**Kick-off: waitress robot for restaurant delivery**

Mid-sized restaurants cannot find enough runners. They want a tape-guided delivery robot in the shape of a waitress pushing a three-tier trolley. Staff load it and choose the table, and guests unload it and send it on from either side. The figure must look the part; it need not move.

**Use**
- Three trays, 10 kg each. Dishes up to 320 x 250 mm and 200 mm high, lifted out from the side. Tray floors between 250 and 1,000 mm above the floor.
- At most 1,000 mm long and 600 mm wide; 1,400 to 1,800 mm tall. At most 85 kg empty.
- At least 0.7 m/s on clear runs.
- Ramps of 1:12, fully loaded. It must hold there with the power off.
- From top speed on a level floor it stops within 600 mm of an alarm.
- Tiled floors, up to 5 mm out of flat under one wheel.
- A guest leaning on it with 60 N at 1.3 m must not tip it.
- Five hours between charges.
- A litre of spilled soup stays off the floor and out of the electrics.

**Fits into**
- Magnetic floor tape, 30 to 50 mm wide, and 13.56 MHz cards, 85.6 x 54 mm, laid in the floor at each table.
- A 2.4 GHz radio link to the kitchen across a 25 m hall.

**Service**
- Batteries and drive motors are changed on site without taking off the trolley or the figure's upper body.

**Making it**
- 300 a year. Aim for a direct cost of 2,500 euros each, bought parts included, and at most 15,000 euros of tooling for the whole robot.
- We are a catering-equipment fabricator. We have no glass-fibre lay-up, and no budget for hardened moulds.

The designer's answer:

**What the ramp and the leaning guest ask for**

I allow 70 kg for the empty robot, so 100 kg with full trays. On 1:12 the slope pulls with 100 x 9.81 / 12 = 82 N, and rolling drag at 2 % adds about 20 N. The drive needs about 100 N at the tyres, and the brakes must hold 82 N without current. The leaning guest is worst with the robot empty, when least weight holds it down. That asks for a wide track and heavy parts near the floor.

**One body, not a figure pushing a cart**

Two separate vehicles would need a coupling, a second set of wheels and more length. I put figure and trolley on one base. The arms are fixed: moving ones would add motors and cost, and carry no dishes.

The drive axle could sit in the middle, with casters at both ends. But each gearmotor with its brake reaches 142 mm inward from its mounting face, and the two almost meet on the centreline. In the middle they would take the batteries' place. At the rear they fit under the skirt, and the base box in front is free for batteries and boards. Two casters then suffice. The price is a long nose, which sweeps a radius of about 725 mm when the robot turns on the spot.

**Three trays above a battery box**

The box top is at 310 mm. Shelves at 360, 650 and 940 mm put the tray floors at 319, 609 and 899 mm. The side openings are 232 mm high between a shelf's kerb and the rail above, so a 200 mm dish passes over the kerb. The top tray is only 350 mm long, because the console with the guests' keys stands behind it. Its floor is about 296 x 356 mm and takes the largest dish turned across.

The trolley is welded from 25 mm square and 50 x 25 mm steel tube with 1.5 mm walls. Six M8 screws clamp its lowest rails through the lid onto aluminium pillars, so the tray load goes to the chassis and not into the sheet cover.

**Drive, brake and spring**

A 60 W, 3,000 rpm motor gives 0.19 N m. Through 30:1 at 75 % efficiency that is 4.3 N m a wheel, or 114 N for both 150 mm wheels, at 0.79 m/s. A 25 W motor of the same speed would give about 48 N, less than the slope alone.

Each motor has a spring-applied brake of 0.15 N m: 2 x 0.15 x 30 / 0.075 = 120 N against 82 N. The stop button and the scanner's near-field contact lie in series. They open the drive relays and release the brakes onto their discs without software.

Four wheels on a rigid frame would leave one driven wheel light on tiles. Each drive therefore hangs in a 6 mm steel swing arm, with the pivot 110 mm ahead of the axle and a 14.8 N/mm spring 110 mm ahead of the pivot. Travel is 110 x sin 5.1° = 9.8 mm each way, ended by rubber pads. The gearhead's shaft carries 210 N with full trays and about 350 N as it reaches the bump stop; its bearings are rated 450 N at the wheel. I therefore leave out an outer bearing, but side loads are still to be checked with the gearbox maker.

The casters stand 165 mm from the centreline. Swivelled outward, their wheels keep 10 mm to the cover wall.

**Holding up a hollow waitress**

The figure's upper body hangs on a 40 x 40 x 3 mm aluminium mast. Free-standing, it would give about 5 mm at the top under 60 N (60 x 1,199³ / (3 x 69,000 x 102,000)), so a boss ties it to the trolley at 926 mm. A square shoulder bar on the mast carries torso, neck and arms. Up to six 1 mm shims below it take up the scatter of the weldments.

Injection moulds for shells of this size are beyond the tooling budget, and lay-up is ruled out. The shells are vacuum-formed 3 mm ABS halves, which need only simple tools. Each half must release from its tool, so the seams follow the widest lines, and the torso's flanks have 3° of draft. Ribs routed from ABS plate back the seams. Filling and painting them is the labour we accept.

**Sheet, tube and bar for the rest**

At 300 a year, laser-cut and folded sheet needs no dedicated press tools. The base cover is 2 mm aluminium: one strip rolled round nose and tail, with flat plates welded to it. The chassis is a 3 mm steel floor with tube welded onto it. Pillar holes are drilled in one jig after welding, because weld distortion would spoil holes cut beforehand. Pivot pins, guide posts and wrist plugs are turned.

The main bought parts are the gearmotors, wheels, casters, batteries, scanner, tape sensor, card reader, screen, keys, switches and trays.

**Batteries as ballast**

Two 12 V, 22 Ah lead-acid blocks hold 528 Wh; five hours at 78 W take 390 Wh. A lithium pack would save several kilograms that we need not save, and would cost more. The 12.4 kg of batteries stand just above the floor plate, where they help against tipping.

**Soup and leads**

The trays are 42 mm deep and catch most spills. On the two lower shelves, what runs past them at the nose drops through slots into a pan of about 1.2 litres, which lifts out. The lid has no drain, and its hatch closes on a sponge gasket.

Soup that lands beside a tray would run over the side to the floor, so a kerb stands 8 mm above every shelf. That is 4.5 mm higher than the tray's rim, and the soup runs into the tray first. The kerb is the top of the nose band and a steel strip welded along each rail. On the top shelf, which has no slots, another strip crosses in front of the console. Silicone fills the seams. Soup on the console would enter the speaker's open slots, so a waterproof membrane lies under them. Silicone also closes the seams between the console's cover and the key housings, and is renewed when the cover has been off.

Two looms climb the mast to the screen, buttons and head, with branches through the arms to keys and speaker. Motor and brake leads hang in loops for the spring travel. Radio would not leave the metal base, so the antenna sits on the mast inside the plastic torso.

**Building and opening it**

Chassis, casters and sensors come first, then drives, mast, batteries and boards. The base cover goes over them, then trolley and console, torso, arms, skirt and head.

For service, the batteries lift through a 396 x 348 mm hatch under the lowest tray. Six screws free the skirt, which slides off backward. Four more release a gearmotor with its wheel, upward through the tail deck.

**Check against the brief**

- Size: met, 900 x 516 x 1,600 mm over the keys, which leaves 100 mm of length for a bumper.
- Mass: estimated at 70 kg against 85 kg; to be weighed.
- Trays, dishes and heights: met, 3 x 10 kg, with tray floors from 319 to 899 mm.
- Sending it on from either side: met, with a key on each side of the console.
- Speed: met, 0.79 m/s at rated motor speed.
- Ramp: met by calculation for motors and brakes, 114 N against about 100 N to climb and 120 N against 82 N to hold. The tyres need a friction of 100 / (2 x 210) = 0.24 to climb. Their grip on wet tiles, and with the nose downhill, where they carry less, has still to be worked out and tested. At the ramp's foot the nose dips 160 / 12 = 13 mm and the tail 185 / 12 = 15 mm, of 25 mm clearance. A bumper 100 mm ahead of the nose would dip 260 / 12 = 22 mm, so it must not hang lower than the cover.
- Stopping: to be tested. With the rotors counted as 31 kg, 120 N gives 0.92 m/s², so 0.34 m, plus 0.12 m for a 0.15 s delay. Down a full ramp it would need over 1 m, so the controller must keep below 0.2 m/s on ramps, told by cards in the floor ahead of each. The brief has cards only at tables, so the buyer must be asked for these.
- Uneven floor: met by estimate. The empty robot puts about 175 N on each driven wheel, and a 5 mm dip takes 74 N of it.
- Leaning guest: to be tested. With a caster swivelled inward, 687 N x 0.14 m / 1.3 m = 74 N. The springs let the robot lean by about 3°, which takes some of this; how much must be worked out from the height of its centre of gravity.
- Five hours: to be tested, as 74 % of the nominal charge is used. Over five hours lead-acid gives only about 85 % of that charge, 449 Wh, and worn to 80 % just 359 Wh, which misses. Larger batteries or an earlier change must be settled before release.
- Tape and cards: the tape sensor rides 28 mm and the card reader 29 mm above the floor; reading to be tested.
- Radio over 25 m: to be tested.
- Spilled litre: met inside the trays, as even the top one holds about 4 litres (296 x 356 x 41 mm). Met by calculation for soup that lands beside a tray: the kerb is 8 mm high and the tray's rim 3.5 mm, so it runs into the tray before it can pass the kerb. The membrane keeps soup out of the speaker's slots. Missed for soup on the console's top, which has no edge in the model, so it can run down to the floor. How to catch it there, between keys and speaker, has still to be worked out. Missed too for the 30 mm strip of shelf between the cross kerb and the console, which is open at both ends: these must be closed, and the soup led to a tray. The sealing is to be tested. Anything that creeps past tray and pan stays on the lid and must be wiped up.
- Service access: met; only the skirt comes off for a motor.
- Volume: the laser-cut, welded and formed parts suit 300 a year.
- Cost and tooling: not costed; both must be added up against 2,500 and 15,000 euros before release. Lead-acid batteries, fixed arms, formed shells and laser-cut sheet serve them.

The main weak spot is low obstacles, and the need to sense them is missed. The scanner looks out at 197 mm and the model has no bumper, so nothing reliably senses a foot below that plane. Before release the robot needs a contact bumper round the nose and along its sides, close to the floor and in series with the stop button. Its depth, its switches and its fixing past casters and wheels have still to be worked out: even at 0.3 m/s the robot needs 0.09 m to stop on the level and 0.20 m down a full ramp, and only 100 mm of length is free. Down ramps it must therefore stay below 0.2 m/s, which already takes 0.10 m. How slowly it must drive there and near guests to stop within the bumper's give is to be worked out with its depth, then tested.

design.py (build123d, millimetres) builds the pieces and their assembly, and ends with product, the parts list, where each made piece names the folder of its shop programs. Its other words: bodies: what moves as one, the first standing still; joins: how the copies of a body hold; joints: a tree, each at 0 in the pose drawn; stops: copies that meet at the end of a range; couples: gears, screws, belts and cables; rolls: how it runs on the floor; springs: their two ends; cables: drawn only; order: each copy with the way it comes from, and how far; show: about six seconds of the product at work; along: threaded on before the wire is fixed; carries: the load of its use; yearly: how many are made in a year; spec: the ratings, loads, sizes and flows of such a product; drives: what moves each axis; tools: tool points with their payload; unit: two parts of one bought reducer or screw. Part 1 of 3:

FILE: design.py
"""Waitress robot with a three-tier trolley. It drives toward -x, and its drive axle stands at x = 0."""
import functools
import math
from itertools import accumulate

from build123d import *


SIDES = (-1, 1)                                           # left, right
CLEAR = {3: 3.4, 4: 4.5, 5: 5.5, 6: 6.6, 8: 9}            # clearance holes
PITCH = {3: 0.5, 4: 0.7, 5: 0.8, 6: 1, 8: 1.25}           # ISO metric coarse
CLINCH_HOLE = {4: 5.4, 5: 6.4, 6: 8.7}                    # for self-clinching nuts
STANDOFF_D, STUD_D = 4.2, 7.1                             # M3 self-clinching standoff; M4 tapped weld stud to ISO 13918
TAPPING_D, TAPPING_PILOT, TAPPING_CLEAR = 4.2, 3.3, 5.5
PANEL_HOLE = 22.5                                         # IEC 60947-5-1 panel hole
ALU_T, SHEET_T, PLATE_T, HEAVY_T, TUBE_WALL, TUBE_R = 2, 1.5, 3, 5, 1.5, 2.5
COAT_T = 0.1                                              # room for a powder coat
VENT_D = 4                                                # vents of welded tubes
FLOAT = {4: 10, 5: 11, 8: 10}                             # wide holes, which take up the scatter between figure and weldments

# Base cover
HALF, BASE_Z, HEM_Z, BOX_Z, STEP_X = 240, 25, 118, 310, -128
NOSE, TAIL, FLAT = (-715, 30, 78), (185, 190, 48), 3      # tip, corner radius and corner angle; the flat between two rolled arcs
SEAM_X, SEAM_GAP = -95, 0.2                               # butt weld on the right side
NOTCH_W, NOTCH_TOP, NOTCH_SLANT = 112, 67, 25
SLIT_Z, SLIT_H, SLIT_ANGLE, SCAN_WINDOW = 197, 5, 11, (80, 28)
SOCKET_ANGLE, SOCKET_Z = 38, 84
SONAR_ANGLE, SONAR_Z, SONAR_L = 8, 264, 28                # two ultrasonic sensors in the nose
HATCH_X, HATCH_OPENING, HATCH_LAP = -376, (396, 348), 16  # under the lowest tray; batteries and decks pass through it
HATCH_PITCH, HATCH_R, GASKET_T = (140, 125), 6, 3         # the sponge gasket is squeezed by a third
RIVET_NUT, RIVET_HEAD = (6, 14, 10), (9, 2)               # closed at its end: diameter, length, thread; the hatch stops on its head
BACK_WINDOW, TAIL_WINDOW = (190, 294), (78, 203)          # half width and top; end and half width, which pass a wheel

# Trolley
SHELF_Z, RAIL_H, POST = (360, 650, 940), 50, 25
FRONT_X, REAR_X = -635, -130
RAIL_Y, POST_X = HALF - POST / 2, (FRONT_X + POST / 2, REAR_X - POST / 2)
RAIL_X, RAIL_L = sum(POST_X) / 2, REAR_X - FRONT_X - 2 * POST
BOLT_X, PLUG_D = (-582, -350, -184), 16
TRAY, TOP_TRAY, TRAY_W, TRAY_H, TRAY_RIM, TRAY_T = (RAIL_X, 460), (-505, 350), 410, 42, 14, 0.8   # middle and length of each kind
TOP_RAIL_X = (-325, POST_X[1])                            # cross rails under the top shelf
KERB, KERB_LAP = 8, 8                                     # every shelf's raised edge, higher than the tray's rim; its lap on the rail
KERB_X, TOP_KERB_X = (FRONT_X + 12, REAR_X - 12), (-650, -318.5)   # the top ones end at the cross kerb, clear of the console cover's way
DRAIN_ARC, DRAIN_W, NOSE_HOLE = ((-684, 204), (-666, 218), (-643, 216)), 5, (-675, 60, 6)
TRAY_OPENING_R, NOSE_SEAM_X, NOSE_GAP = 14, -580, 1.5     # the lowest shelf's nose lifts out, with this gap all round
DRIP_WALL, DRIP_DRAFT, DRIP_R = 2, 3, (12, 5)             # the drip pan under it; radii of its rear corners and its floor
LID_H = 124                                               # the oblong dish cover
DOME, DOME_HANDLE = (143, 122), (121, 64, 25)             # the round one: radius, height; its handle's radius, height and rise
PANEL_SCREW_Z = (385, 625, 865)
SKIRT_SCREWS = ((186, 420), (153, 720), (109, 855))       # y and z

# Console and keys
CONSOLE_X, CONSOLE_TOP, CONSOLE_LIP, CONSOLE_SCREW_Z = (-289, -136), 1020, 24, 956
CONSOLE_MID = sum(CONSOLE_X) / 2
HOUSING_Z, HOUSING_DEPTH, HOUSING_T = 902, 15, 1
STUD_FLOOR = 4
KEY_Z = (HOUSING_Z + CONSOLE_TOP) / 2
KEY_BEZEL, KEY_BODY, KEY_GLASS, KEY_LEAD_Z = (80, 86), (68, 74), (45, 58), 982
SPEAKER_X, SPEAKER_PITCH, SPEAKER_SLOTS = -240, 52, (5, 8, 36, 3)   # count, pitch, length, width
MEMBRANE_T = 0.3                                          # between the speaker and the console cover

# Chassis
FLOOR_Z, FLOOR_X, FLOOR_HALF = 50, (-508, -55), 236.5     # top face
BEAM_Y, BEAM_END, FRAME_Z = 188, -131, FLOOR_Z + RAIL_H   # inner face of the long beams; they end short of the pivots' axis; their top
FRONT_BEAM_X, REAR_BEAM_X, CASTER_PLATE_X, CASTER_LIP_Z = -505, -162, -645, 62
NOSE_BEAM_Y, NOSE_BEAM_L = 75, 133                        # these carry the caster plate, inboard of the casters' sweep
CASTER_X, CASTER_Y, CASTER_D, CASTER_TRAIL, CASTER_PITCH = -580, 165, 75, 25, 46   # as far out as the cover lets them swivel
PILLAR, DECK_PILLAR, NECK_PILLAR = (18, BOX_Z - ALU_T - FLOOR_Z, 8), (14, 130, 6), (20, 88, 6)   # diameter, length, thread
NOSE_PILLAR = (PILLAR[0], BOX_Z - ALU_T - FRAME_Z - PLATE_T, PILLAR[2])
DECK_X, DECK_HALF, DECK_PILLAR_X, DECK_PILLAR_Y, SPACER = (-262, -136), 176, (-252, -186), 168, (14, 62, 3.5)   # diameter, length, wall
DRIVER_DECK_Z = FLOOR_Z + DECK_PILLAR[1]
MAIN_DECK_Z = DRIVER_DECK_Z + ALU_T + SPACER[1]
DECK_WINDOW, DECK_ACCESS = (-212, 134, 70, 48), 12        # x, y, length, width; a driver passes both to the stop screw
BATTERY, BATTERY_X, BATTERY_POST, STRAP_Y, STRAP_W = (181, 77, 167), -368, (76, 22), 108, 30
FOAM, FOAM_GAP = (140, 10), 7                             # length and thickness of the strip under the strap, which is squeezed 30 %
BRACKET_Z, BRACKET_W, BRACKET_NOSE = (28, 152), 150, -705
SCANNER_X, GUIDE_Z, GUIDE_SLOT, READER_X, BREAKER_X = -680, 43, 12, -218, -525
READER_WINDOW = (52, 58)                                  # keeps the floor's steel away from the reader's aerial
MAST, MAST_WALL, MAST_X, MAST_PLATE_T = 40, 3, -91, 8
SHIM_T, SHIMS, SHIM_LAP = 1, 3, 18                        # none to six on the mast's cap set the torso's height
STAY_D, STAY_Z, STAY_L = 16, SHELF_Z[2] - SHEET_T - POST / 2, MAST_X - MAST / 2 - REAR_X   # the boss that ties the mast to the trolley
FOOT, FOOT_PITCH, GUSSET = (72, 124), (48, 92), (38, 100)
TIE_Z, LOOM_D = (520, 700, 880), 4
ANTENNA, ANTENNA_FOOT, ANTENNA_Z, COAX_D = (10, 45), (30, 8), 1180, 1.8   # diameters and heights; on the mast in the torso
CLIP, CLIP_H = (16, 5.4), 4.5                             # adhesive cable clips: foot, bore; height of the lead
GUIDE_LEAD_Y, SCANNER_LEAD_Y, SONAR_LEAD_Y, BRAKE_LEAD_Y, CHARGE_LEAD_Z = 82, 62, 202, 25, 170

# Drive modules
WHEEL_D, WHEEL_W, WHEEL_Y, TYRE_T, TYRE_R = 150, 36, 164, 6, 3   # WHEEL_Y: its inner face
AXLE_Z = WHEEL_D / 2
GEAR_SIZE, GEAR_OFFSET, GEAR_PCD, GEAR_PILOT, GEAR_SHAFT = 90, 18, 104, (34, 4), (15, 42)   # 90 mm gearhead face; diameters and lengths
GEAR_L, MOTOR_L, MOTOR_D, MOTOR_FLANGE, RATIO = 60, 57, 88, 10, 30
BRAKE, BRAKE_DISC, BRAKE_SOCKET = (56, 25), (42, 4), 6    # on the motor's rear shaft: diameters and lengths; height of its socket
# The wheel sits on the gearhead's shaft, whose bearings are rated 450 N there: it carries 210 N with full trays, 350 N at the bump stop
SHAFT_SHOULDER, END_THREAD, WHEEL_KEY = (20, 10), (6, 15, 19), (5, 25, 3)   # size, tapped and drilled depth; key to DIN 6885
HUB, WEB_T, DISH_D, HUB_KEYWAY = (36, 33), 8, 126, 9.8    # a closed web: a finger in the wheel notch finds no spoke
ARM_PLATE_Y, ARM_T, ARM_LOW = 147, 6, 40                  # the face that the gearhead bears on; the swing arm's plate and lower edge
ARM_MID_Y, FORK_W = ARM_PLATE_Y + ARM_T / 2, GEAR_PILOT[0] + 0.3   # gearmotor and wheel lift out of the arm's fork together
PIVOT_X, PIVOT_Z, PIN_D, BUSH, PIVOT_TUBE = -110, 97, 12, (16, 12, 22, 2), (25, 44)   # bush: diameter, length, flange, its thickness
LUG_Y, LUG_R = PIVOT_TUBE[1] / 2 + BUSH[3] + 0.3, 17      # the lugs' inner faces, from the arm's middle
PIN_HEAD, PIN_GROOVE, PIN_TIP = (18, 3), (10, 1.25), 3    # groove to DIN 6799; the pin draws clear of the arm beside the mast
SPRING_X, SEAT_Z, SEAT_D, SEAT_HOLE, SEAT_TONGUE = -220, 117, 44, 19, (50, 14)
SPRING = dict(wire=4.5, outer=38, active_coils=7.5, free_length=78, fitted_length=SEAT_Z - FLOOR_Z)   # 14.8 N/mm, 163 N as fitted
PAD_D, PAD_T, TRAVEL_GAP, SWING = 29, 5, 11, 5.1
GUIDE_D, GUIDE_STEM = 28, 12
GUIDE_SHOULDER, GUIDE_TOP = SEAT_Z - PAD_T - TRAVEL_GAP - FLOOR_Z, SEAT_Z + HEAVY_T + PAD_T + TRAVEL_GAP - FLOOR_Z
SLIP, EDGE = 0.04, 0.5                                    # clearance and lead-in chamfer of turned pieces

# Boards, with their plugs by place
BOARD_T, STANDOFF_L = 1.6, 10
MAIN_BOARD, MAIN_HOLES = (110, 200), [(x, y) for x in (-50, 50) for y in (-95, 0, 95)]
DRIVER_BOARD, DRIVER_HOLES, DRIVER_AT = (90, 110), [(x, y) for x in (-40, 40) for y in (-50, 50)], (-212, 88)
EYE_BOARD, EYE_HOLES, EYE_AT, EYE_STANDOFF = (94, 60), [(x, y) for x in (-7, 7) for y in (-20, 20)], (-68, 1496), 20
MAIN_X = sum(DECK_X) / 2
MAIN_PLUGS = {"left loom": (47, -42), "right loom": (47, 42), "battery": (-45, -40), "charger": (-46, -75), "guide": (-46, 80),
              "scanner": (-46, 62), "reader": (-46, 44), "left sonar": (-46, 28), "right sonar": (-35, 80), "radio": (-42, 10.5),
              "left brake": (47, -18), "right brake": (47, 18),
              "left drive": (-29, -91), "left signal": (3, -92), "right drive": (3, 91), "right signal": (-29, 92)}
LOOMS = {"left loom": ("power", "stop", "left key", "eyes"), "right loom": ("release", "screen", "right key", "speaker", "lamp")}
DRIVER_PLUGS = {"drive": (16, 43), "signal": (-16, 43), "motor": (14, -44), "hall": (-14, -44)}
EYE_PLUG = (28, -24)

# Figure
WALL, BOND = 3, 0.1
PARTING = 0.08                                            # half the glue line between a left and a right half
SPINE_X, WAIST_Z, COLLAR_Z, HEIGHT = -35, SHELF_Z[2], 1358, 1600
FLANGE_X, WAIST_T = -120, 5                               # the skirt's front flanges and waist plate
HEM_GAP, WAIST_GAP = 2, 4                                 # skirt and torso are trimmed within 1, the shims set within 0.5
SKIRT_Z = HEM_Z + HEM_GAP
GLIDE_D, GLIDE_X, GLIDE_Y = 8, 175, 220                   # the skirt stands on glides under its rib and its flanges
SKIRT_INSERT, INSERT_HEAD = (18, 8.5), (22, 2)            # diameters and lengths
WASHER_T = 1.5                                            # over the wide holes at skirt and wrists
SKIRT_MOUTH = ((205, 170), (168, 420), (134, 720), (90, 855), (36, 905))   # y and z: the skirt slides off past wheels and mast
NECK_X, NECK_R, COLLAR_T, NECK_LEAD = -31, 54, 14, (-20, -30, 16)
NECK_PLUG, NECK_PLUG_AT = (7, 11, 25), (-5, NECK_LEAD[1], 1250)   # the head's lead parts here: size as mated, lower end
NECK_LOOP = (-60, 1305, 1225)                             # y, top and bottom of the slack that lets it out of the neck
NAPE_ANGLE, NAPE_THREAD, NAPE_FLAT = 20, (8, 20), (10, 14, 2)   # the head's set screw, and its flat on the neck post
NECK_DOWEL = (3, 12, 6.5)                                 # diameter, length, distance from the post's axis
HEAD_SCREW_ANGLES, HEAD_THREAD, HEAD_SINK = (45, 135), (3, 11, 14), 7   # flush screws of each half into the collar
SHOULDER_Y, SHOULDER_Z, SHOULDER_LEAD, BAR, BAR_SCREW_Y = 150, 1275, (1245, 14), (30, 30), (22, 38)
ARM_PIN, ARM_SPIGOT, ARM_FLANGE = (12, 48), 18, (36, 4)   # each arm plugs into the shoulder bar: diameters and lengths
ARM_SCREW, ARM_SCREW_AT, ARM_GROOVE = (6, 12), 40, (9, 6.5)   # the set screw that locks it, and its groove in the pin
ARM_Y, ARM_TOP, WRIST_Z, WRIST_R, WRIST_PLUG, WRIST_PITCH, WRIST_BORE = 194, 1332, 971, 29, 16, 40, 20
WRIST_THREAD = (4, 10, WRIST_PLUG + 3)                    # size, tapped and drilled depth
RIB, ARM_RIB = (12, 10), (8, 7)                           # ribs that back the seams and locate the halves: width and depth
SKIRT_RIB_Z, FLANK_RIB_Z, SHOULDER_RIB_Y, HEAD_RIB_Z = (SKIRT_Z, WAIST_Z - 12), (WAIST_Z + 6, 1210), (60, 140), 1380
ARM_PAD_Y = SHOULDER_Y + BOND
VISOR_LINE, VISOR_R = ((-170, 1452), (-22, 1452), (-22, 1510), (-170, 1578)), 32
VISOR_T, VISOR_END, VISOR_Z = 2, -16, (1444, 1564)
PAD_X, SCREEN_Z = 85, 1062                                # a flat on the back
BELT_Z, BELT_RAMP = (950, 974, 983), 45                   # the raised waistband: its face and its top; the slope up to the flat
SCREEN_BEZEL, SCREEN_BODY, SCREEN_GLASS, SCREEN_PITCH = (136, 92), (110, 66), (98, 57), (124, 80)   # 4.3 inch screen
BUTTONS = {"stop": (-36, 1134), "power": (-24, 998), "release": (24, 998)}   # y and z
LAMP_Z, LAMP_HOLE = 1345, 5.2                             # for a 5 mm LED
EYE_FOOT = (-44, 40, 11)                                  # the eye bracket's end, width and screws
SASH_TOP, SASH_W, SASH_SLOPE = (-143, 1324), 80, ((-200, 60), (85, 43))   # its lower edge on the shoulder; its slope in front and behind
SASH_SLACK = 3
# Rows: z, front, widest line, rear, half width, fullness in front and behind (2 is an ellipse)
SKIRT = [(90, -280, SPINE_X, 183, 238, 3, 2.05), (HEM_Z, -280, SPINE_X, 183, 238, 3, 2.05), (240, -275, SPINE_X, 170, 230, 3, 2.1),
         (350, -265, SPINE_X, 153, 218, 3, 2.15), (460, -255, SPINE_X, 135, 204, 3, 2.2), (560, -240, SPINE_X, 121, 193, 3, 2.25),
         (645, -225, SPINE_X, 114, 187, 2.9, 2.3), (720, -205, SPINE_X, 123, 184, 2.8, 2.3), (797, -180, SPINE_X, 137, 181, 2.6, 2.3),
         (868, -152, SPINE_X, 122, 163, 2.5, 2.35), (WAIST_Z - WAIST_T, -129, SPINE_X, 85, 130, 2.4, 2.5),
         (965, -126, SPINE_X, 72, 118, 2.4, 2.5)]
TORSO = [(910, -128, SPINE_X, 80, 130, 2.4, 2.5), (WAIST_Z, -128, SPINE_X, 83, 130, 2.4, 2.5),
         (BELT_Z[0], -131, SPINE_X, 89, 135, 2.4, 2.6), (BELT_Z[1], -131, SPINE_X, 91, 135, 2.4, 2.9),
         (BELT_Z[2], -128, SPINE_X, 90, 130, 2.4, 2.8),
         (1025, -133, SPINE_X, 97, 131, 2.4, 3.2), (1070, -158, SPINE_X, 98, 133, 2.4, 3.2), (1125, -186, SPINE_X, 96, 134, 2.5, 3.1),
         (1192, -204, SPINE_X, 90, 137, 2.6, 2.8), (1240, -189, SPINE_X, 81, 164, 2.4, 2.5), (1278, -157, SPINE_X, 68, 164, 2.2, 2.3),
         (1312, -126, SPINE_X, 53, 153, 2.1, 2.1), (1334, -106, SPINE_X, 40, 116, 2, 2), (1348, -94, SPINE_X, 30, 70, 2, 2),
         (COLLAR_Z, -87, SPINE_X, 25, 55, 2, 2), (1368, -82, SPINE_X, 20, 49, 2, 2), (1392, -78, SPINE_X, 16, 44, 2, 2)]
TORSO_DRAFT = 3                                           # on the flanks
HEAD = [*((z, NECK_X - NECK_R, NECK_X, NECK_X + NECK_R, NECK_R, 2, 2) for z in (1335, COLLAR_Z, COLLAR_Z + COLLAR_T + 2)),
        (1393, -105, -27, 37, 66, 2, 2), (1416, -128, -18, 57, 81, 2.1, 2), (1448, -144, -9, 75, 95, 2.2, 2),
        (1488, -149, -6, 81, 100, 2.2, 2)]
# Rows from the wrist to the shoulder: x and z of the front edge, x and z of the back edge, half width outside and inside
ARM = [*((x, WRIST_Z + WRIST_R, x, WRIST_Z - WRIST_R, WRIST_R, WRIST_R) for x in (-162, CONSOLE_X[1], -114)), (-82, 1001, -66, 941, 30, 30),
       (-69, 1003, -36, 934, 36, 36), (-61, 1006, 2, 935, 39, 39), (-54, 1011, 28, 962, 40, 40), (-51, 1020, 26, 1000, 38, 38),
       (-52, 1050, 19, 1045, 34, 34),
       (-58, 1095, 15, 1095, 36, 36), (-70, 1160, 13, 1160, 40, 39), (-80, 1220, 12, 1220, 44, 47), (-82, 1282, 10, 1282, 45, 57)]


def grid(xs, ys):
    return [(x, y) for x in xs for y in ys]


def about(middle, pitch):
    return middle - pitch / 2, middle + pitch / 2


def polar(radius, angle):
    return radius * math.cos(math.radians(angle)), radius * math.sin(math.radians(angle))


NOSE_PILLAR_AT, PILLAR_AT = (grid(xs, (-RAIL_Y, RAIL_Y)) for xs in (BOLT_X[:1], BOLT_X[1:]))
BOLT_AT = NOSE_PILLAR_AT + PILLAR_AT                      # one jig drills chassis, cover and trolley to this pattern after welding
GLIDE_AT = [*grid([(STEP_X + FLANGE_X) / 2], (-GLIDE_Y, GLIDE_Y)), (GLIDE_X, 0)]
DECK_PILLAR_AT = grid(DECK_PILLAR_X, (-DECK_PILLAR_Y, DECK_PILLAR_Y))
STRAP_AT = grid([BATTERY_X], (-STRAP_Y, STRAP_Y))
GUIDE_POST_AT = grid([SPRING_X], (-ARM_MID_Y, ARM_MID_Y))
FOOT_AT = grid(about(MAST_X, FOOT_PITCH[0]), about(0, FOOT_PITCH[1]))
CASTER_AT = [p for s in SIDES for p in grid(about(CASTER_X, CASTER_PITCH), about(s * CASTER_Y, CASTER_PITCH))]
READER_AT, READER_LEAD = grid(about(READER_X, 44), about(0, 74)), (READER_X - 12, 18)
BREAKER_AT = grid([BREAKER_X], about(0, 60))
BRACKET_AT, GUIDE_AT = grid(about(0, 100), [80]), grid(about(0, 120), [GUIDE_Z])   # y and z
SCANNER_AT = grid([SCANNER_X], about(0, 40))
HATCH_AT = (grid([HATCH_X + k * HATCH_PITCH[0] for k in (-1, 0, 1)], about(0, HATCH_OPENING[1] + HATCH_LAP))
            + grid(about(HATCH_X, HATCH_OPENING[0] + HATCH_LAP), [k * HATCH_PITCH[1] for k in (-1, 0, 1)]))
CONSOLE_AT, CONSOLE_SCREW_Y = grid(about(CONSOLE_MID, 80), about(0, 300)), (-190, 0, 190)
KEY_STUD_AT = grid(about(CONSOLE_MID, 112), (968, 1002))                      # x and z
SPEAKER_AT = grid(about(SPEAKER_X, SPEAKER_PITCH), about(0, SPEAKER_PITCH))
SCREEN_AT = grid(about(0, SCREEN_PITCH[0]), about(SCREEN_Z, SCREEN_PITCH[1]))      # y and z
BAR_AT = [(SPINE_X, s * y) for s in SIDES for y in BAR_SCREW_Y]
SHIM_AT = grid([SPINE_X - (BAR[0] + SHIM_LAP) / 2], (-BAR_SCREW_Y[0], BAR_SCREW_Y[0]))
EYE_FOOT_AT = grid([EYE_FOOT[0] - 8], (-EYE_FOOT[2], EYE_FOOT[2]))
GEAR_AT = [(x, y + GEAR_OFFSET) for x, y in (polar(GEAR_PCD / 2, a) for a in (45, 135, 225, 315))]   # from the axle
PANEL_AT, SKIRT_AT = grid((-RAIL_Y, RAIL_Y), PANEL_SCREW_Z), [(s * y, z) for y, z in SKIRT_SCREWS for s in SIDES]   # y and z
BAR_Z = SHOULDER_Z - BAR[1] / 2
MAST_TOP = BAR_Z - SHIMS * SHIM_T
LOW = (Align.CENTER, Align.CENTER, Align.MIN)


# ------------------------------------------------------------------ features that many pieces use
def block(x=(-1000, 1000), y=(-1000, 1000), z=(0, 2000)):
    """A box between two values on each axis."""
    (x0, x1), (y0, y1), (z0, z1) = sorted(x), sorted(y), sorted(z)
    return Solid.make_box(x1 - x0, y1 - y0, z1 - z0, Plane((x0, y0, z0)))


def rod(d, z0, z1, at=(0, 0)):
    return Solid.make_cylinder(d / 2, abs(z1 - z0), Plane((*at, min(z0, z1))))


def panel(u, v, radius=0):
    """A rectangle between two values on each axis of a sketch."""
    with BuildSketch() as sketch:
        with Locations((sum(u) / 2, sum(v) / 2)):
            size = abs(u[1] - u[0]), abs(v[1] - v[0])
            RectangleRounded(*size, radius) if radius else Rectangle(*size)
    return sketch.sketch


def discs(d, places):
    with BuildSketch() as sketch:
        with Locations(*places):
            Circle(d / 2)
    return sketch.sketch


def front(x):
    """The plane at that x, with y and z as its sketch axes."""
    return Plane.YZ.offset(x)


def flank(y):
    """The plane at that y, with x and z as its sketch axes. It looks toward -y."""
    return Plane.XZ.offset(-y)


def level(z):
    return Plane.XY.offset(z)


def bores(plane, d, places, depth=6):
    """Cutters for holes, which reach so far to each side of a plane."""
    return [plane * rod(d, -depth, depth, at) for at in places]


def folded(plane, points, t, span, radius=None):
    """Sheet whose middle follows the points, with bends of one thickness inside; span runs along the plane's normal."""
    with BuildPart() as part:
        with BuildSketch(plane.offset(span[0])):
            with BuildLine() as middle:
                FilletPolyline(*points, radius=(radius or t) + t / 2)
            add([Face(middle.wire().offset_2d(t / 2, side=side, closed=True)).moved(Location()) for side in (Side.LEFT, Side.RIGHT)])
        extrude(amount=span[1] - span[0], dir=plane.z_dir)
    return part.part


def turned(*profile):
    """A piece of revolution about z, from the diameters and heights of its section."""
    with BuildPart() as part:
        with BuildSketch(Plane.XZ):
            with BuildLine():
                Polyline(*((d / 2, z) for d, z in profile), close=True)
            make_face()
        revolve(axis=Axis.Z)
    return part.part


def ring(outer, inner, z0, z1):
    return turned((inner, z0), (outer, z0), (outer, z1), (inner, z1))


def tube(plane, w, h, length, wall=TUBE_WALL, radius=TUBE_R):
    """Rectangular tube, from the plane along its normal."""
    with BuildPart() as part:
        with BuildSketch(plane):
            RectangleRounded(w, h, radius)
            if radius > wall:
                RectangleRounded(w - 2 * wall, h - 2 * wall, radius - wall, mode=Mode.SUBTRACT)
            else:
                Rectangle(w - 2 * wall, h - 2 * wall, mode=Mode.SUBTRACT)
        extrude(amount=length)
    return part.part


def mirrored(piece):
    with BuildPart() as part:
        add(mirror(piece, about=Plane.XZ, mode=Mode.PRIVATE))
    return part.part


# ------------------------------------------------------------------ lofted skins
def upright(rows, draft=0):
    lean = math.tan(math.radians(draft))
    return tuple((fore, z, wide, z, aft, z, half, n_fore, n_aft, lean) for z, fore, wide, aft, half, n_fore, n_aft in rows)


def domed(rows, top):
    """The rows, closed above the last one by an elliptical dome."""
    fore, z, wide, _, aft, _, half, *rest = rows[-1]
    middle, more = (fore + aft) / 2, []
    for angle in (14, 28, 42, 56, 68, 78, 86):
        f, rise = polar(1, angle)
        more.append((*(v for x in (fore, wide, aft) for v in (middle + (x - middle) * f, z + (top - z) * rise)), half * f, *rest))
    return (*rows, *more)


def limb(column):
    return domed([(xa, za, (xa + xb) / 2, (za + zb) / 2, xb, zb, halves[column], 2, 2, 0) for xa, za, xb, zb, *halves in ARM], ARM_TOP)


HEAD_ROWS, SKIRT_ROWS, TORSO_ROWS = domed(upright(HEAD), HEIGHT), upright(SKIRT), upright(TORSO, TORSO_DRAFT)
OUTER_ARM_ROWS, INNER_ARM_ROWS = limb(0), limb(1)


@functools.cache
def surface(rows):
    """point(u, angle, inset) on a smooth skin through the rows: u runs from 0 to 1 along it, the angle round it from the front."""
    steps = [max(math.dist(a[:2], b[:2]), math.dist(a[4:6], b[4:6]), abs(a[6] - b[6]) / 2) for a, b in zip(rows, rows[1:])]
    marks = [0, *accumulate(steps)]
    rates = [[(q - p) / h for p, q in zip(a, b)] for a, b, h in zip(rows, rows[1:], steps)]
    slopes = [rates[0], *([2 * p * q / (p + q) if p * q > 0 else 0 for p, q in zip(a, b)] for a, b in zip(rates, rates[1:])), rates[-1]]

    def outside(u, angle):
        k = sum(u * marks[-1] > m for m in marks[1:-1])
        t, h = (u * marks[-1] - marks[k]) / steps[k], steps[k]
        xa, za, xm, zm, xb, zb, half, n_a, n_b, lean = (
            (1 - t) ** 2 * ((1 + 2 * t) * a + t * h * p) + t * t * ((3 - 2 * t) * b + (t - 1) * h * q)
            for a, b, p, q in zip(rows[k], rows[k + 1], slopes[k], slopes[k + 1]))
        c, s = polar(1, angle)
        x, z, n = (xa, za, n_a) if c > 0 else (xb, zb, n_b)
        r = (abs(c) ** n + abs(s) ** n) ** (-1 / n)
        return Vector(xm + (x - xm) * r * abs(c), (half - lean * abs((x - xm) * r * c)) * r * s, zm + (z - zm) * r * abs(c))

    def point(u, angle, inset=0):
        if not inset:
            return outside(u, angle)
        along, around = outside(u + 1e-4, angle) - outside(u - 1e-4, angle), outside(u, angle + 0.01) - outside(u, angle - 0.01)
        return outside(u, angle) + around.cross(along).normalized() * inset
    return point


def where(rows, angle, above):
    """The u at which the skin's line at that angle rises through above(point) = 0."""
    low, high = 0, 1
    while high - low > 1e-6:
        u = (low + high) / 2
        low, high = (low, u) if above(surface(rows)(u, angle)) > 0 else (u, high)
    return u


def flattened(points, normal):
    middle = sum(points, Vector()) / len(points)
    return [p - normal * (p - middle).dot(normal) for p in points]


def sections(rows, facing, inset=0, past=0, points=20):
    """Points on the sections of the half skin that faces that angle, running so many degrees past its parting."""
    point, reach, count = surface(rows), 90 + past, 120 if rows == TORSO_ROWS else 60
    for i in range(count + 1):
        arc = [point(i / count, facing - reach + 2 * reach * k / points, inset) for k in range(points + 1)]
        yield arc if 0 < i < count else flattened(arc, (point(i / count, 180) - point(i / count, 0)).cross(Vector(0, 1, 0)).normalized())


def spline(points):
    return Edge.make_spline(points, parameters=list(range(len(points))))


@functools.cache
def skin(rows, facing, inset=0, past=0):
    return Solid.make_loft([Wire([spline(arc), Edge.make_line(arc[-1], arc[0])]) for arc in sections(rows, facing, inset, past)])


def trimmed(**bounds):
    """The block to which a shell is trimmed: a glue line short of what it meets."""
    return block(**{axis: (low + BOND, high - BOND) for axis, (low, high) in bounds.items()})


def shell(rows, facing, trim, flat=None, inset=0, wall=WALL):
    """A formed half shell within the block trim; flat gives the side of a plane that flattens its crown."""
    with BuildPart() as part:
        add(skin(rows, facing, inset))
        add(trim, mode=Mode.INTERSECT)
        if flat:
            add(flat(0), mode=Mode.INTERSECT)
        room = skin(rows, facing, inset + wall, 5)
        add(room & flat(wall) if flat else room, mode=Mode.SUBTRACT)
    return part.part


def back_flat(inset):
    run, rise = polar(100, BELT_RAMP)
    x, z = PAD_X - inset, BELT_Z[2] - inset * math.tan(math.radians(45 - BELT_RAMP / 2))
    with BuildPart() as part:
        with BuildSketch(Plane.XZ):
            Polygon((-300, 0), (x + run, 0), (x + run, z - rise), (x, z), (x, HEIGHT), (-300, HEIGHT), align=None)
        extrude(amount=300, both=True)
    return part.part


def arm_flat(inset):
    return block(y=(ARM_PAD_Y - ARM_Y + inset, 100))


def slice_of(bodies, plane):
    """What a plane cuts out of the bodies, as a sketch on that plane."""
    with BuildSketch() as sketch:
        for body in bodies:
            add([plane.to_local_coords(f) for f in (body & Face.make_rect(5000, 5000, plane)).faces()])
    return sketch.sketch


def rib(rows, facing, size, zone, steep=False):
    """A rib astride the parting of a skin, about its own middle plane. Each half is bonded over half of its width."""
    width, depth = size
    middle, face = (Plane.YZ, front(SPINE_X + width / 2)) if facing == 180 else (Plane.XZ, flank(width / 2))
    inside = slice_of([skin(rows, facing, WALL + BOND)], face)
    with BuildPart() as part:
        with BuildSketch(middle):
            add(inside)
            add(Pos(-depth, 0) * inside if steep else slice_of([skin(rows, facing, WALL + depth)], face), mode=Mode.SUBTRACT)
            add(zone, mode=Mode.INTERSECT)
        extrude(amount=width / 2, both=True)
    return part.part


# ------------------------------------------------------------------ figure
def visor_window():
    with BuildSketch() as sketch:
        Polygon(*VISOR_LINE, align=None)
        fillet(sketch.vertices().group_by(Axis.X)[-1], VISOR_R)
    return sketch.sketch


def on_neck(angle):
    return Plane((NECK_X, 0, COLLAR_Z + COLLAR_T / 2), z_dir=(*polar(1, angle), 0))


NAPE, HEAD_SCREWS = on_neck(NAPE_ANGLE), [on_neck(s * angle) for s in SIDES for angle in HEAD_SCREW_ANGLES]


@functools.cache
def head_half():
    with BuildPart() as part:
        add(shell(HEAD_ROWS, 90, trimmed(y=(PARTING - BOND, 200), z=(COLLAR_Z, HEIGHT + 1))))
        extrude(Plane.XZ * visor_window(), amount=150, both=True, mode=Mode.SUBTRACT)
        sink = turned((0, -6), (CLEAR[3], -6), (CLEAR[3], (CLEAR[3] - HEAD_SINK) / 2), (HEAD_SINK + 2, 1), (0, 1))
        add([on_neck(angle).offset(NECK_R) * sink for angle in HEAD_SCREW_ANGLES], mode=Mode.SUBTRACT)
    return part.part


def make_head_left():
    return mirrored(head_half())


def make_head_right():
    with BuildPart() as part:
        add(head_half())
        add(NAPE * rod(CLEAR[8], NECK_R - 8, NECK_R + 5), mode=Mode.SUBTRACT)
    return part.part


def make_crown_rib():
    return rib(HEAD_ROWS, 90, RIB, panel((-200, 200), (HEAD_RIB_Z, HEIGHT)) - panel((-200, VISOR_END), (0, VISOR_Z[1] + 3)))


def make_chin_rib():
    return rib(HEAD_ROWS, 90, RIB, panel((-200, NECK_X), (HEAD_RIB_Z, VISOR_Z[0] - 3)))


VISOR_INSET = WALL + 2 * BOND


def make_visor():
    return shell(HEAD_ROWS, 0, block(x=(-200, VISOR_END), z=VISOR_Z), inset=VISOR_INSET, wall=VISOR_T)


COLLAR_D, COLLAR_BORE = 2 * (NECK_R - WALL) - 0.4, NECK_PILLAR[0] + 0.2


def make_neck_collar():
    with BuildPart() as part:
        bore = COLLAR_BORE
        add(turned((bore + 2, 0), (COLLAR_D - 1, 0), (COLLAR_D, EDGE), (COLLAR_D, COLLAR_T - EDGE), (COLLAR_D - 1, COLLAR_T),
                   (bore, COLLAR_T), (bore, 1)))
        add(rod(NECK_LEAD[2], 0, COLLAR_T, (NECK_LEAD[0] - NECK_X, NECK_LEAD[1])), mode=Mode.SUBTRACT)
        add([rod(CLEAR[4], 0, COLLAR_T, (x - NECK_X, y)) for x, y in EYE_FOOT_AT], mode=Mode.SUBTRACT)
        across = Plane((0, 0, COLLAR_T / 2), z_dir=NAPE.z_dir)
        add([across * rod(NAPE_THREAD[0], 0, COLLAR_D), across * rod(CLEAR[8], bore / 2 + NAPE_THREAD[1], COLLAR_D)], mode=Mode.SUBTRACT)
        add([Plane((0, 0, COLLAR_T / 2), z_dir=screw.z_dir).offset(COLLAR_D / 2) * tapped_hole(*HEAD_THREAD) for screw in HEAD_SCREWS],
            mode=Mode.SUBTRACT)
    return part.part


def make_eye_bracket():
    x, z = EYE_AT[0] + ALU_T / 2, COLLAR_Z + COLLAR_T + ALU_T / 2
    with BuildPart() as part:
        add(folded(Plane.XZ, [(EYE_FOOT[0], z), (x, z), (x, EYE_AT[1] + EYE_BOARD[1] / 2)], ALU_T, about(0, EYE_FOOT[1])))
        add(bores(level(z), CLINCH_HOLE[4], EYE_FOOT_AT) + bores(front(x), STANDOFF_D, [(u, EYE_AT[1] + v) for u, v in EYE_HOLES]),
            mode=Mode.SUBTRACT)
    return part.part


TORSO_TRIM = dict(y=(WALL - SHOULDER_Y, SHOULDER_Y - WALL), z=(WAIST_Z + WAIST_GAP, COLLAR_Z))
LAMP_U = where(TORSO_ROWS, 0, lambda p: p.Z - LAMP_Z)
LAMP = Plane(surface(TORSO_ROWS)(LAMP_U, 0, WALL), z_dir=surface(TORSO_ROWS)(LAMP_U, 0) - surface(TORSO_ROWS)(LAMP_U, 0, WALL))


def make_chest():
    with BuildPart() as part:
        add(shell(TORSO_ROWS, 0, trimmed(x=(-300, SPINE_X), **TORSO_TRIM)))
        add(bores(LAMP, LAMP_HOLE, [(0, 0)]), mode=Mode.SUBTRACT)
    return part.part


def screen_window():
    return panel(about(0, SCREEN_BODY[0] + 2), about(SCREEN_Z, SCREEN_BODY[1] + 2), 4)


def make_back():
    with BuildPart() as part:
        add(shell(TORSO_ROWS, 180, trimmed(x=(SPINE_X, 300), **TORSO_TRIM), back_flat))
        extrude(front(PAD_X) * screen_window(), amount=10, both=True, mode=Mode.SUBTRACT)
        add(bores(front(PAD_X), PANEL_HOLE, BUTTONS.values()) + bores(front(PAD_X), CLEAR[3], SCREEN_AT), mode=Mode.SUBTRACT)
    return part.part


TORSO_HALVES = (0, 180)


def make_flank_rib():
    return rib(TORSO_ROWS, 180, RIB, panel((0, SHOULDER_Y), FLANK_RIB_Z), steep=True)


def make_shoulder_rib():
    return rib(TORSO_ROWS, 180, RIB, panel(SHOULDER_RIB_Y, (SHOULDER_Z, COLLAR_Z)))


def make_shoulder_plate():
    """The square end of the shoulder bar stands in it, so the torso cannot rock."""
    with BuildPart() as part:
        with BuildSketch(flank(WALL / 2)):
            add(slice_of([skin(TORSO_ROWS, facing) for facing in TORSO_HALVES], flank(SHOULDER_Y - WALL)))
            add([panel(about(SPINE_X, BAR[0] + 2 * BOND), about(SHOULDER_Z, BAR[1] + 2 * BOND)),
                 discs(SHOULDER_LEAD[1], [(SPINE_X, SHOULDER_LEAD[0])])], mode=Mode.SUBTRACT)
        extrude(amount=WALL, dir=(0, -1, 0))
    return part.part


BAR_BORE, ARM_SCREW_Y = ARM_PIN[1] + 6, SHOULDER_Y - ARM_SCREW_AT   # depth of the pins' bores
DOWEL_AT = NAPE.offset(-NECK_DOWEL[2]).origin             # opposite the set screw


def make_shoulder_bar():
    with BuildPart() as part:
        Box(BAR[0], 2 * SHOULDER_Y, BAR[1])
        add(bores(Plane.XY, CLEAR[5], [(0, y) for _, y in BAR_AT], BAR[1]) + bores(Plane.XY, CLEAR[6], [(NECK_X - SPINE_X, 0)], BAR[1]),
            mode=Mode.SUBTRACT)
        add(rod(NECK_DOWEL[0], BAR[1] / 2 - NECK_DOWEL[1], BAR[1], (DOWEL_AT.X - SPINE_X, DOWEL_AT.Y)), mode=Mode.SUBTRACT)
        d = ARM_PIN[0]
        socket = turned((0, 0), (d + 2 * EDGE, 0), (d, -EDGE), (d, -BAR_BORE), (0, -BAR_BORE - 0.3 * d))
        add([Plane((0, s * SHOULDER_Y, 0), z_dir=(0, s, 0)) * socket for s in SIDES], mode=Mode.SUBTRACT)
        add([rod(ARM_SCREW[0], -BAR[1], 0, (0, s * ARM_SCREW_Y)) for s in SIDES], mode=Mode.SUBTRACT)
    return part.part


ARM_PIN_NECK = WALL + 2 * BOND


def make_shoulder_pin():
    """Its flange is bonded inside the arm, and its spigot stops on the end of the bar at z = 0: no screw clamps plastic."""
    d, end, (flange, t), (groove, wide) = ARM_PIN[0] - SLIP, ARM_PIN[1], ARM_FLANGE, ARM_GROOVE
    (z0, z1), neck = about(ARM_SCREW_AT, wide), -ARM_PIN_NECK
    return turned((0, neck - t), (flange, neck - t), (flange, neck), (ARM_SPIGOT, neck), (ARM_SPIGOT, -EDGE), (ARM_SPIGOT - 1, 0), (d, 0),
                  (d, z0), (groove, z0), (groove, z1), (d, z1), (d, end - 1), (d - 2, end), (0, end))


@functools.cache
def make_outer_arm_right():
    return shell(OUTER_ARM_ROWS, 90, trimmed(x=(CONSOLE_X[1], 100), y=(PARTING - BOND, 100)))


PAD_HOLES = (SHOULDER_Z, ARM_SPIGOT + 0.5), (SHOULDER_LEAD[0], SHOULDER_LEAD[1] + 4)   # the lower one lets the arm turn about the grommet


@functools.cache
def make_inner_arm_right():
    with BuildPart() as part:
        add(shell(INNER_ARM_ROWS, 270, trimmed(x=(CONSOLE_X[1], 100), y=(-100, BOND - PARTING)), arm_flat))
        pad = flank(SHOULDER_Y - ARM_Y)
        add([pad * rod(d, -6, 6, (SPINE_X, z)) for z, d in PAD_HOLES], mode=Mode.SUBTRACT)
    return part.part


def make_outer_arm_left():
    return mirrored(make_outer_arm_right())


def make_inner_arm_left():
    return mirrored(make_inner_arm_right())


def make_arm_rib():
    return rib(OUTER_ARM_ROWS, 90, ARM_RIB, panel((CONSOLE_X[1] + WRIST_PLUG + 2, 100), (0, HEIGHT)))


WRIST_D = 2 * (WRIST_R - WALL - BOND)


def make_wrist_plug():
    """Its face at z = 0 stands proud of the arm's shells and bears on the console: no screw clamps plastic."""
    with BuildPart() as part:
        add(turned((WRIST_BORE, 0), (WRIST_D - 1, 0), (WRIST_D, EDGE), (WRIST_D, WRIST_PLUG - EDGE), (WRIST_D - 1, WRIST_PLUG),
                   (WRIST_BORE, WRIST_PLUG)))
        add([Pos(0, y) * Rot(180, 0, 0) * tapped_hole(*WRIST_THREAD) for y in about(0, WRIST_PITCH)], mode=Mode.SUBTRACT)
    return part.part


@functools.cache
def make_skirt_right():
    return shell(SKIRT_ROWS, 90, trimmed(x=(FLANGE_X, 300), y=(PARTING - BOND, 300), z=(SKIRT_Z, WAIST_Z - WAIST_T)))


def make_skirt_left():
    return mirrored(make_skirt_right())


def make_skirt_rib():
    return rib(SKIRT_ROWS, 90, RIB, panel((0, 300), SKIRT_RIB_Z))


def make_skirt_flange():
    """The right one, about its middle plane; turned over, it is the left one."""
    (y0, _), (y1, _), half = SKIRT_MOUTH[0], SKIRT_MOUTH[-1], (FLANGE_X - STEP_X) / 2
    with BuildPart() as part:
        with BuildSketch(front(-half)):
            add(slice_of([skin(SKIRT_ROWS, 90)], front(FLANGE_X)))
            Polygon((y1, WAIST_Z - WAIST_T), *SKIRT_MOUTH[::-1], (y0, SKIRT_Z), (300, SKIRT_Z), (300, WAIST_Z - WAIST_T), align=None,
                    mode=Mode.INTERSECT)
            add(discs(SKIRT_INSERT[0] + 4 * BOND, SKIRT_SCREWS), mode=Mode.SUBTRACT)
        extrude(amount=2 * half, dir=(1, 0, 0))
    return part.part


def make_skirt_insert():
    """Bonded into the flange from behind, and tapped M5 right through. Its face at z = 0 is wider than the back panel's hole with all its
    float, so the screw clamps metal alone; its head takes a pull on the skirt."""
    (d, length), (head, t) = SKIRT_INSERT, INSERT_HEAD
    return turned((5, 0), (d - 2 * EDGE, 0), (d, -EDGE), (d, -length), (head, -length), (head, -length - t), (5, -length - t))


def make_waist_plate():
    """A horseshoe, open toward the mast; a hand reaches the screen and the buttons through it."""
    opening = [(STEP_X - 10, SKIRT_MOUTH[-1][0]), (MAST_X - 15, SKIRT_MOUTH[-1][0]), (MAST_X + 20, 90), (50, 90)]
    with BuildPart() as part:
        with BuildSketch(level(WAIST_Z - WAIST_T)):
            add(slice_of([skin(TORSO_ROWS, facing) for facing in TORSO_HALVES], level(WAIST_Z - WAIST_T / 2)))
            with BuildSketch(mode=Mode.SUBTRACT) as window:
                Polygon(*((x, -y) for x, y in opening), *opening[::-1], align=None)
                fillet(window.vertices().group_by(Axis.X)[-1], 60)
                fillet([v for v in window.vertices() if STEP_X < v.X < MAST_X + 21], 10)
        extrude(amount=WAIST_T, dir=(0, 0, 1))
    return part.part


def make_sash(lift=0.05, t=1.5):
    """A band from the left shoulder to the right side, where its ends meet and hang clear of the waistband."""
    (x0, a0), (x1, a1) = SASH_SLOPE

    def draped(u, angle, off):
        slack = min(SASH_SLACK, max(0, BELT_Z[2] + SASH_W / 2 - surface(TORSO_ROWS)(u, angle).Z) / 10)
        return surface(TORSO_ROWS)(u, angle, -off) + Vector(*polar(slack, 180 - angle))

    def across(p):
        run, rise = polar(1, a0 + (a1 - a0) * (p.X - x0) / (x1 - x0))
        return (p.Y - SASH_TOP[0]) * rise + (p.Z - SASH_TOP[1]) * run
    wires, count = [], 120
    for i in range(count + 1):
        angle = 90.5 + 359 * i / count
        low, high = (where(TORSO_ROWS, angle, lambda p: across(p) - edge) for edge in (0, SASH_W))
        faces = []
        for off in (lift, lift + t):
            points = [draped(low + (high - low) * k / 10, angle, off) for k in range(11)]
            points = [Vector(min(p.X, PAD_X + off), p.Y, p.Z) for p in points]
            faces.append(points if 0 < i < count else [Vector(SPINE_X + (1 if i == 0 else -1), p.Y, p.Z) for p in points])
        wires.append(Wire([*map(spline, faces), *(Edge.make_line(faces[0][k], faces[1][k]) for k in (0, -1))]))
    with BuildPart() as part:
        add(Solid.make_loft(wires))
    return part.part


# ------------------------------------------------------------------ base cover
def crown(end):
    """For the nose or tail: its crown's radius, and the x at which the straight sides end."""
    tip, radius, angle = end
    (c, s), way = polar(1, angle), math.copysign(1, tip)
    big = (HALF - radius * (1 - c) - FLAT * s) / c
    return big, tip - way * (radius * s + FLAT * c + big * (1 - s))


@functools.cache
def plan(inset=0):
    """The outline of the base, seen from above."""
    with BuildSketch() as sketch:
        with BuildLine():
            corners = []
            for end in (TAIL, NOSE):
                (big, x), way = crown(end), math.copysign(1, end[0])
                edge = JernArc((x, way * (inset - HALF)), (way, 0), end[1] - inset, end[2])
                corners.append(edge @ 0)
                for radius, angle in ((big, 180 - 2 * end[2]), end[1:]):
                    edge = Line(edge @ 1, edge @ 1 + (edge % 1) * FLAT)
                    edge = JernArc(edge @ 1, edge % 1, radius - inset, angle)
                corners.append(edge @ 1)
            Line(corners[1], corners[2])
            Line(corners[3], corners[0])
        make_face()
    return sketch.sketch


def on_crown(end, angle, z):
    """The plane that touches the outside of the nose or tail, and looks that way."""
    big = crown(end)[0]
    return Plane((end[0] - math.copysign(big, end[0]), 0, z), z_dir=(*polar(1, angle), 0)).offset(big)


SOCKET, SONARS = on_crown(TAIL, -SOCKET_ANGLE, SOCKET_Z), [on_crown(NOSE, 180 - s * SONAR_ANGLE, SONAR_Z) for s in SIDES]


def wheel_notch():
    """A circular notch, square to the sheet where this curves away behind the wheel."""
    rise = NOTCH_TOP - BASE_Z
    radius, slant = (NOTCH_W ** 2 / 4 + rise ** 2) / (2 * rise), math.tan(math.radians(NOTCH_SLANT)) / 2
    with BuildPart() as part:
        for off in (-22, 28):
            with BuildSketch(flank(HALF - 18 + off)):
                with Locations((slant * off, NOTCH_TOP - radius)):
                    Ellipse(radius + slant * off, radius)
        loft(ruled=True)
    return part.part


def make_cover_wall():
    big = crown(NOSE)[0]
    with BuildPart() as part:
        with BuildSketch(level(BASE_Z)):
            add(plan())
            add(plan(ALU_T), mode=Mode.SUBTRACT)
        extrude(amount=BOX_Z - ALU_T - BASE_Z)
        add([block(x=(STEP_X, 300), z=(HEM_Z - ALU_T, BOX_Z)), block(x=about(SEAM_X, SEAM_GAP), y=(0, 300))], mode=Mode.SUBTRACT)
        add([wheel_notch(), mirrored(wheel_notch()), *(port * rod(PANEL_HOLE, -6, 6) for port in (SOCKET, *SONARS))], mode=Mode.SUBTRACT)
        with BuildSketch(level(SLIT_Z)):
            with Locations((NOSE[0] + big, 0)):
                Polygon(*(polar(r, 180 + s * SLIT_ANGLE) for r, s in ((big - 10, -1), (big + 30, -1), (big + 30, 1), (big - 10, 1))),
                        align=None)
        extrude(amount=SLIT_H / 2, both=True, mode=Mode.SUBTRACT)
        with BuildSketch(front(NOSE[0])):
            with Locations((0, SLIT_Z)):
                SlotOverall(*SCAN_WINDOW)
        extrude(amount=10, both=True, mode=Mode.SUBTRACT)
    return part.part


def hatch_outline(lap):
    return panel(about(HATCH_X, HATCH_OPENING[0] + 2 * lap), about(0, HATCH_OPENING[1] + 2 * lap), HATCH_R + lap)


def make_cover_lid():
    with BuildPart() as part:
        with BuildSketch(level(BOX_Z - ALU_T)):
            add(plan())
            add(panel((-800, STEP_X), (-300, 300)), mode=Mode.INTERSECT)
            add([hatch_outline(0), discs(FLOAT[8], BOLT_AT), discs(RIVET_NUT[0], HATCH_AT)], mode=Mode.SUBTRACT)
        extrude(amount=ALU_T)
    return part.part


def make_cover_back():
    """Its window passes the looms, and airs the batteries."""
    with BuildPart() as part:
        with BuildSketch(front(STEP_X - ALU_T)):
            add(panel((ALU_T - HALF, HALF - ALU_T), (HEM_Z - ALU_T, BOX_Z - ALU_T)))
            add(panel((-BACK_WINDOW[0], BACK_WINDOW[0]), (0, BACK_WINDOW[1]), 20), mode=Mode.SUBTRACT)
        extrude(amount=ALU_T)
    return part.part


def make_tail_deck():
    with BuildPart() as part:
        with BuildSketch(level(HEM_Z - ALU_T)):
            add(plan())
            add(panel((STEP_X, 300), (-300, 300)), mode=Mode.INTERSECT)
            add(panel((-200, TAIL_WINDOW[0]), (-TAIL_WINDOW[1], TAIL_WINDOW[1]), 3), mode=Mode.SUBTRACT)
        extrude(amount=ALU_T)
    return part.part


HATCH_Z = BOX_Z + RIVET_HEAD[1]


def make_hatch():
    with BuildPart() as part:
        with BuildSketch(level(HATCH_Z)):
            add(hatch_outline(HATCH_LAP))
            add(discs(CLEAR[4], HATCH_AT), mode=Mode.SUBTRACT)
        extrude(amount=ALU_T)
    return part.part


def make_hatch_gasket():
    """At its free thickness. It stays on the lid, and is a dam while the hatch is off."""
    with BuildPart() as part:
        with BuildSketch(level(BOX_Z)):
            add(hatch_outline(HATCH_LAP))
            add([hatch_outline(0), discs(RIVET_HEAD[0] + 0.5, HATCH_AT)], mode=Mode.SUBTRACT)
        extrude(amount=GASKET_T)
    return part.part


# ------------------------------------------------------------------ trolley and console
POST_L = SHELF_Z[2] - SHEET_T - BOX_Z


def make_front_post():
    return tube(Plane.XY, POST, POST, POST_L)


def make_rear_post():
    with BuildPart() as part:
        add(make_front_post())
        add(bores(front(POST / 2), TAPPING_PILOT, [(0, z - BOX_Z) for z in PANEL_SCREW_Z]), mode=Mode.SUBTRACT)
    return part.part

def vented(w, h, length):
    """Tube along x with a vent in the middle of its underside."""
    with BuildPart() as part:
        add(tube(front(-length / 2), w, h, length))
        add(bores(level(-h / 2), VENT_D, [(0, 0)]), mode=Mode.SUBTRACT)
    return part.part


def make_side_rail():
    return vented(POST, RAIL_H, RAIL_L)


def make_cross_rail():
    return vented(POST, POST, 2 * (HALF - POST))


def make_bottom_rail():
    places = [(x - RAIL_X, 0) for x in BOLT_X]
    with BuildPart() as part:
        add(tube(front(-RAIL_L / 2), POST, RAIL_H, RAIL_L))
        add(bores(level(RAIL_H / 2), PLUG_D, places) + bores(level(-RAIL_H / 2), FLOAT[8], places), mode=Mode.SUBTRACT)
    return part.part


def make_nose_band():
    """Its top is the shelf's kerb at the nose."""
    with BuildPart() as part:
        with BuildSketch(level(KERB)):
            add(plan())
            add(plan(SHEET_T), mode=Mode.SUBTRACT)
            add(panel((-800, FRONT_X), (-300, 300)), mode=Mode.INTERSECT)
        extrude(amount=-RAIL_H - KERB)
    return part.part


def make_side_kerb():
    """Its lower half is welded to the rail's outer face, and its ends lie on the posts."""
    return unit(block(KERB_X, about(0, SHEET_T), (-KERB_LAP, KERB)))


def make_top_kerb():
    """It runs on over the post to the nose band."""
    return unit(block(TOP_KERB_X, about(0, SHEET_T), (-KERB_LAP, KERB)))


def make_cross_kerb():
    """It stands on the top shelf, in front of the console."""
    return unit(block((TOP_KERB_X[1] - SHEET_T, TOP_KERB_X[1]), (-HALF, HALF), (0, KERB)))


def nose_outline(gap):
    """The room between the nose band and the front posts, less a gap all round."""
    with BuildSketch() as sketch:
        add(plan(SHEET_T + gap))
        add(panel((-800, FRONT_X - gap), (-300, 300)), mode=Mode.INTERSECT)
    return sketch.sketch


def shelf_outline(tray, gap=0):
    with BuildSketch() as sketch:
        add(nose_outline(gap))
        add(panel((FRONT_X - gap, REAR_X), about(0, 2 * (HALF - POST - gap))))
        add(panel(about(tray[0], tray[1] - 2 * TRAY_RIM + 4), about(0, TRAY_W - 2 * TRAY_RIM + 4), TRAY_OPENING_R), mode=Mode.SUBTRACT)
    return sketch.sketch


def slotted_shelf(span, gap=0):
    """What lies of a lower shelf between two values of x."""
    with BuildPart() as part:
        with BuildSketch():
            add(shelf_outline(TRAY, gap))
            for s in SIDES:
                SlotArc(Edge.make_three_point_arc(*((x, s * y) for x, y in DRAIN_ARC)), DRAIN_W, mode=Mode.SUBTRACT)
            add(discs(NOSE_HOLE[2], grid(NOSE_HOLE[:1], about(0, 2 * NOSE_HOLE[1]))), mode=Mode.SUBTRACT)
            add(panel(span, (-HALF, HALF)), mode=Mode.INTERSECT)
        extrude(amount=-SHEET_T, dir=(0, 0, 1))
    return part.part


def make_shelf():
    return slotted_shelf((NOSE[0], STEP_X))


def make_bottom_shelf():
    return slotted_shelf((NOSE_SEAM_X, STEP_X))


def make_nose_plate():
    """It lies on the cross rail and the drip pan, and the tray's rim holds it down. With the tray out, a finger lifts its rear edge."""
    return slotted_shelf((NOSE[0], NOSE_SEAM_X - NOSE_GAP), NOSE_GAP)


DRIP_TOP = SHELF_Z[0] - SHEET_T - COAT_T


def drip_body(inset, above=0):
    """The drip pan as a solid, so far inside its outer face and running on so far above its rim."""
    gap = inset - above * math.tan(math.radians(DRIP_DRAFT))
    with BuildPart() as part:
        with BuildSketch(level(DRIP_TOP + above)) as rim:
            add(nose_outline(NOSE_GAP + gap))
            fillet(rim.vertices().group_by(Axis.X)[-1], DRIP_R[0] - gap)
        extrude(amount=BOX_Z + inset - DRIP_TOP - above, taper=DRIP_DRAFT)
        fillet(part.edges().group_by(Axis.Z)[0], DRIP_R[1] - inset)
    return part.part


def make_drip_pan():
    """It stands on the lid, holds 1.2 litres of what runs through the shelves' slots, and lifts straight out."""
    with BuildPart() as part:
        add(drip_body(0))
        add(drip_body(DRIP_WALL, 1), mode=Mode.SUBTRACT)
    return part.part


def make_top_shelf():
    with BuildPart() as part:
        with BuildSketch():
            add(shelf_outline(TOP_TRAY))
            add([panel(about(x, POST), (-HALF, HALF)) - panel((-800, 0), about(0, TRAY_W)) for x in POST_X])   # these close the posts
            add(discs(CLINCH_HOLE[5], CONSOLE_AT), mode=Mode.SUBTRACT)
        extrude(amount=-SHEET_T, dir=(0, 0, 1))
    return part.part


def make_back_panel():
    with BuildPart() as part:
        with BuildSketch(front(REAR_X)):
            add(panel((4 - HALF, HALF - 4), (BOX_Z, SHELF_Z[2]), 3))
            add([discs(TAPPING_CLEAR, PANEL_AT), discs(FLOAT[5], SKIRT_AT)], mode=Mode.SUBTRACT)
            add(panel(about(0, 2 * STAY_D), (STAY_Z - STAY_D, HEIGHT), 8), mode=Mode.SUBTRACT)
        extrude(amount=ALU_T)
    return part.part


def make_mast_stay():
    """Tapped M8 right through."""
    with BuildPart() as part:
        add(ring(STAY_D, 8, 0, STAY_L))
        chamfer(part.edges().filter_by(GeomType.CIRCLE).group_by(SortBy.RADIUS)[-1], EDGE)
    return part.part


def pan(plane, u, v, t, walls):
    """A sheet on the plane, outside sizes u by v, with four flanges of these heights: at the low and high end of u, then of v."""
    (u0, u1), (v0, v1), h = u, v, t / 2
    with BuildPart() as part:
        add(plane * folded(Plane.XZ, [(u0 + h, walls[0]), (u0 + h, h), (u1 - h, h), (u1 - h, walls[1])], t, (2 * t - v1, -v0 - 2 * t)))
        add(plane * folded(Plane.YZ, [(v0 + h, walls[2]), (v0 + h, h), (v1 - h, h), (v1 - h, walls[3])], t, (u0 + 2 * t, u1 - 2 * t)))
    return part.part


WRIST_AT = [(s * ARM_Y + y, WRIST_Z) for s in SIDES for y in about(0, WRIST_PITCH)]


def make_console_base():
    high, (x0, x1) = CONSOLE_TOP - ALU_T - SHELF_Z[2], CONSOLE_X
    with BuildPart() as part:
        add(pan(level(SHELF_Z[2]), (x0 + ALU_T, x1), (-HALF, HALF), ALU_T, (CONSOLE_LIP, high, high, high)))
        add(bores(level(SHELF_Z[2]), CLEAR[5], CONSOLE_AT) + bores(front(x0), CLINCH_HOLE[4], grid(CONSOLE_SCREW_Y, [CONSOLE_SCREW_Z])),
            mode=Mode.SUBTRACT)
        add(bores(front(x1), FLOAT[4], WRIST_AT) + bores(front(x1), SHOULDER_LEAD[1], grid((-ARM_Y, ARM_Y), [WRIST_Z])), mode=Mode.SUBTRACT)
        for s in SIDES:
            add(bores(flank(s * HALF), CLEAR[4], KEY_STUD_AT) + bores(flank(s * HALF), SHOULDER_LEAD[1], [(CONSOLE_MID, KEY_LEAD_Z)]),
                mode=Mode.SUBTRACT)
    return part.part


def make_console_cover():
    x, z, (count, pitch, length, width) = CONSOLE_X[0] + ALU_T / 2, CONSOLE_TOP - ALU_T / 2, SPEAKER_SLOTS
    with BuildPart() as part:
        add(folded(Plane.XZ, [(x, SHELF_Z[2] + 0.5), (x, z), (CONSOLE_X[1], z)], ALU_T, (-HALF, HALF)))
        add(bores(front(x), CLEAR[4], grid(CONSOLE_SCREW_Y, [CONSOLE_SCREW_Z])) + bores(level(z), CLEAR[3], SPEAKER_AT), mode=Mode.SUBTRACT)
        with BuildSketch(level(z)):
            with Locations((SPEAKER_X, 0)), GridLocations(0, pitch, 1, count):
                SlotOverall(length, width)
        extrude(amount=ALU_T, both=True, mode=Mode.SUBTRACT)
    return part.part
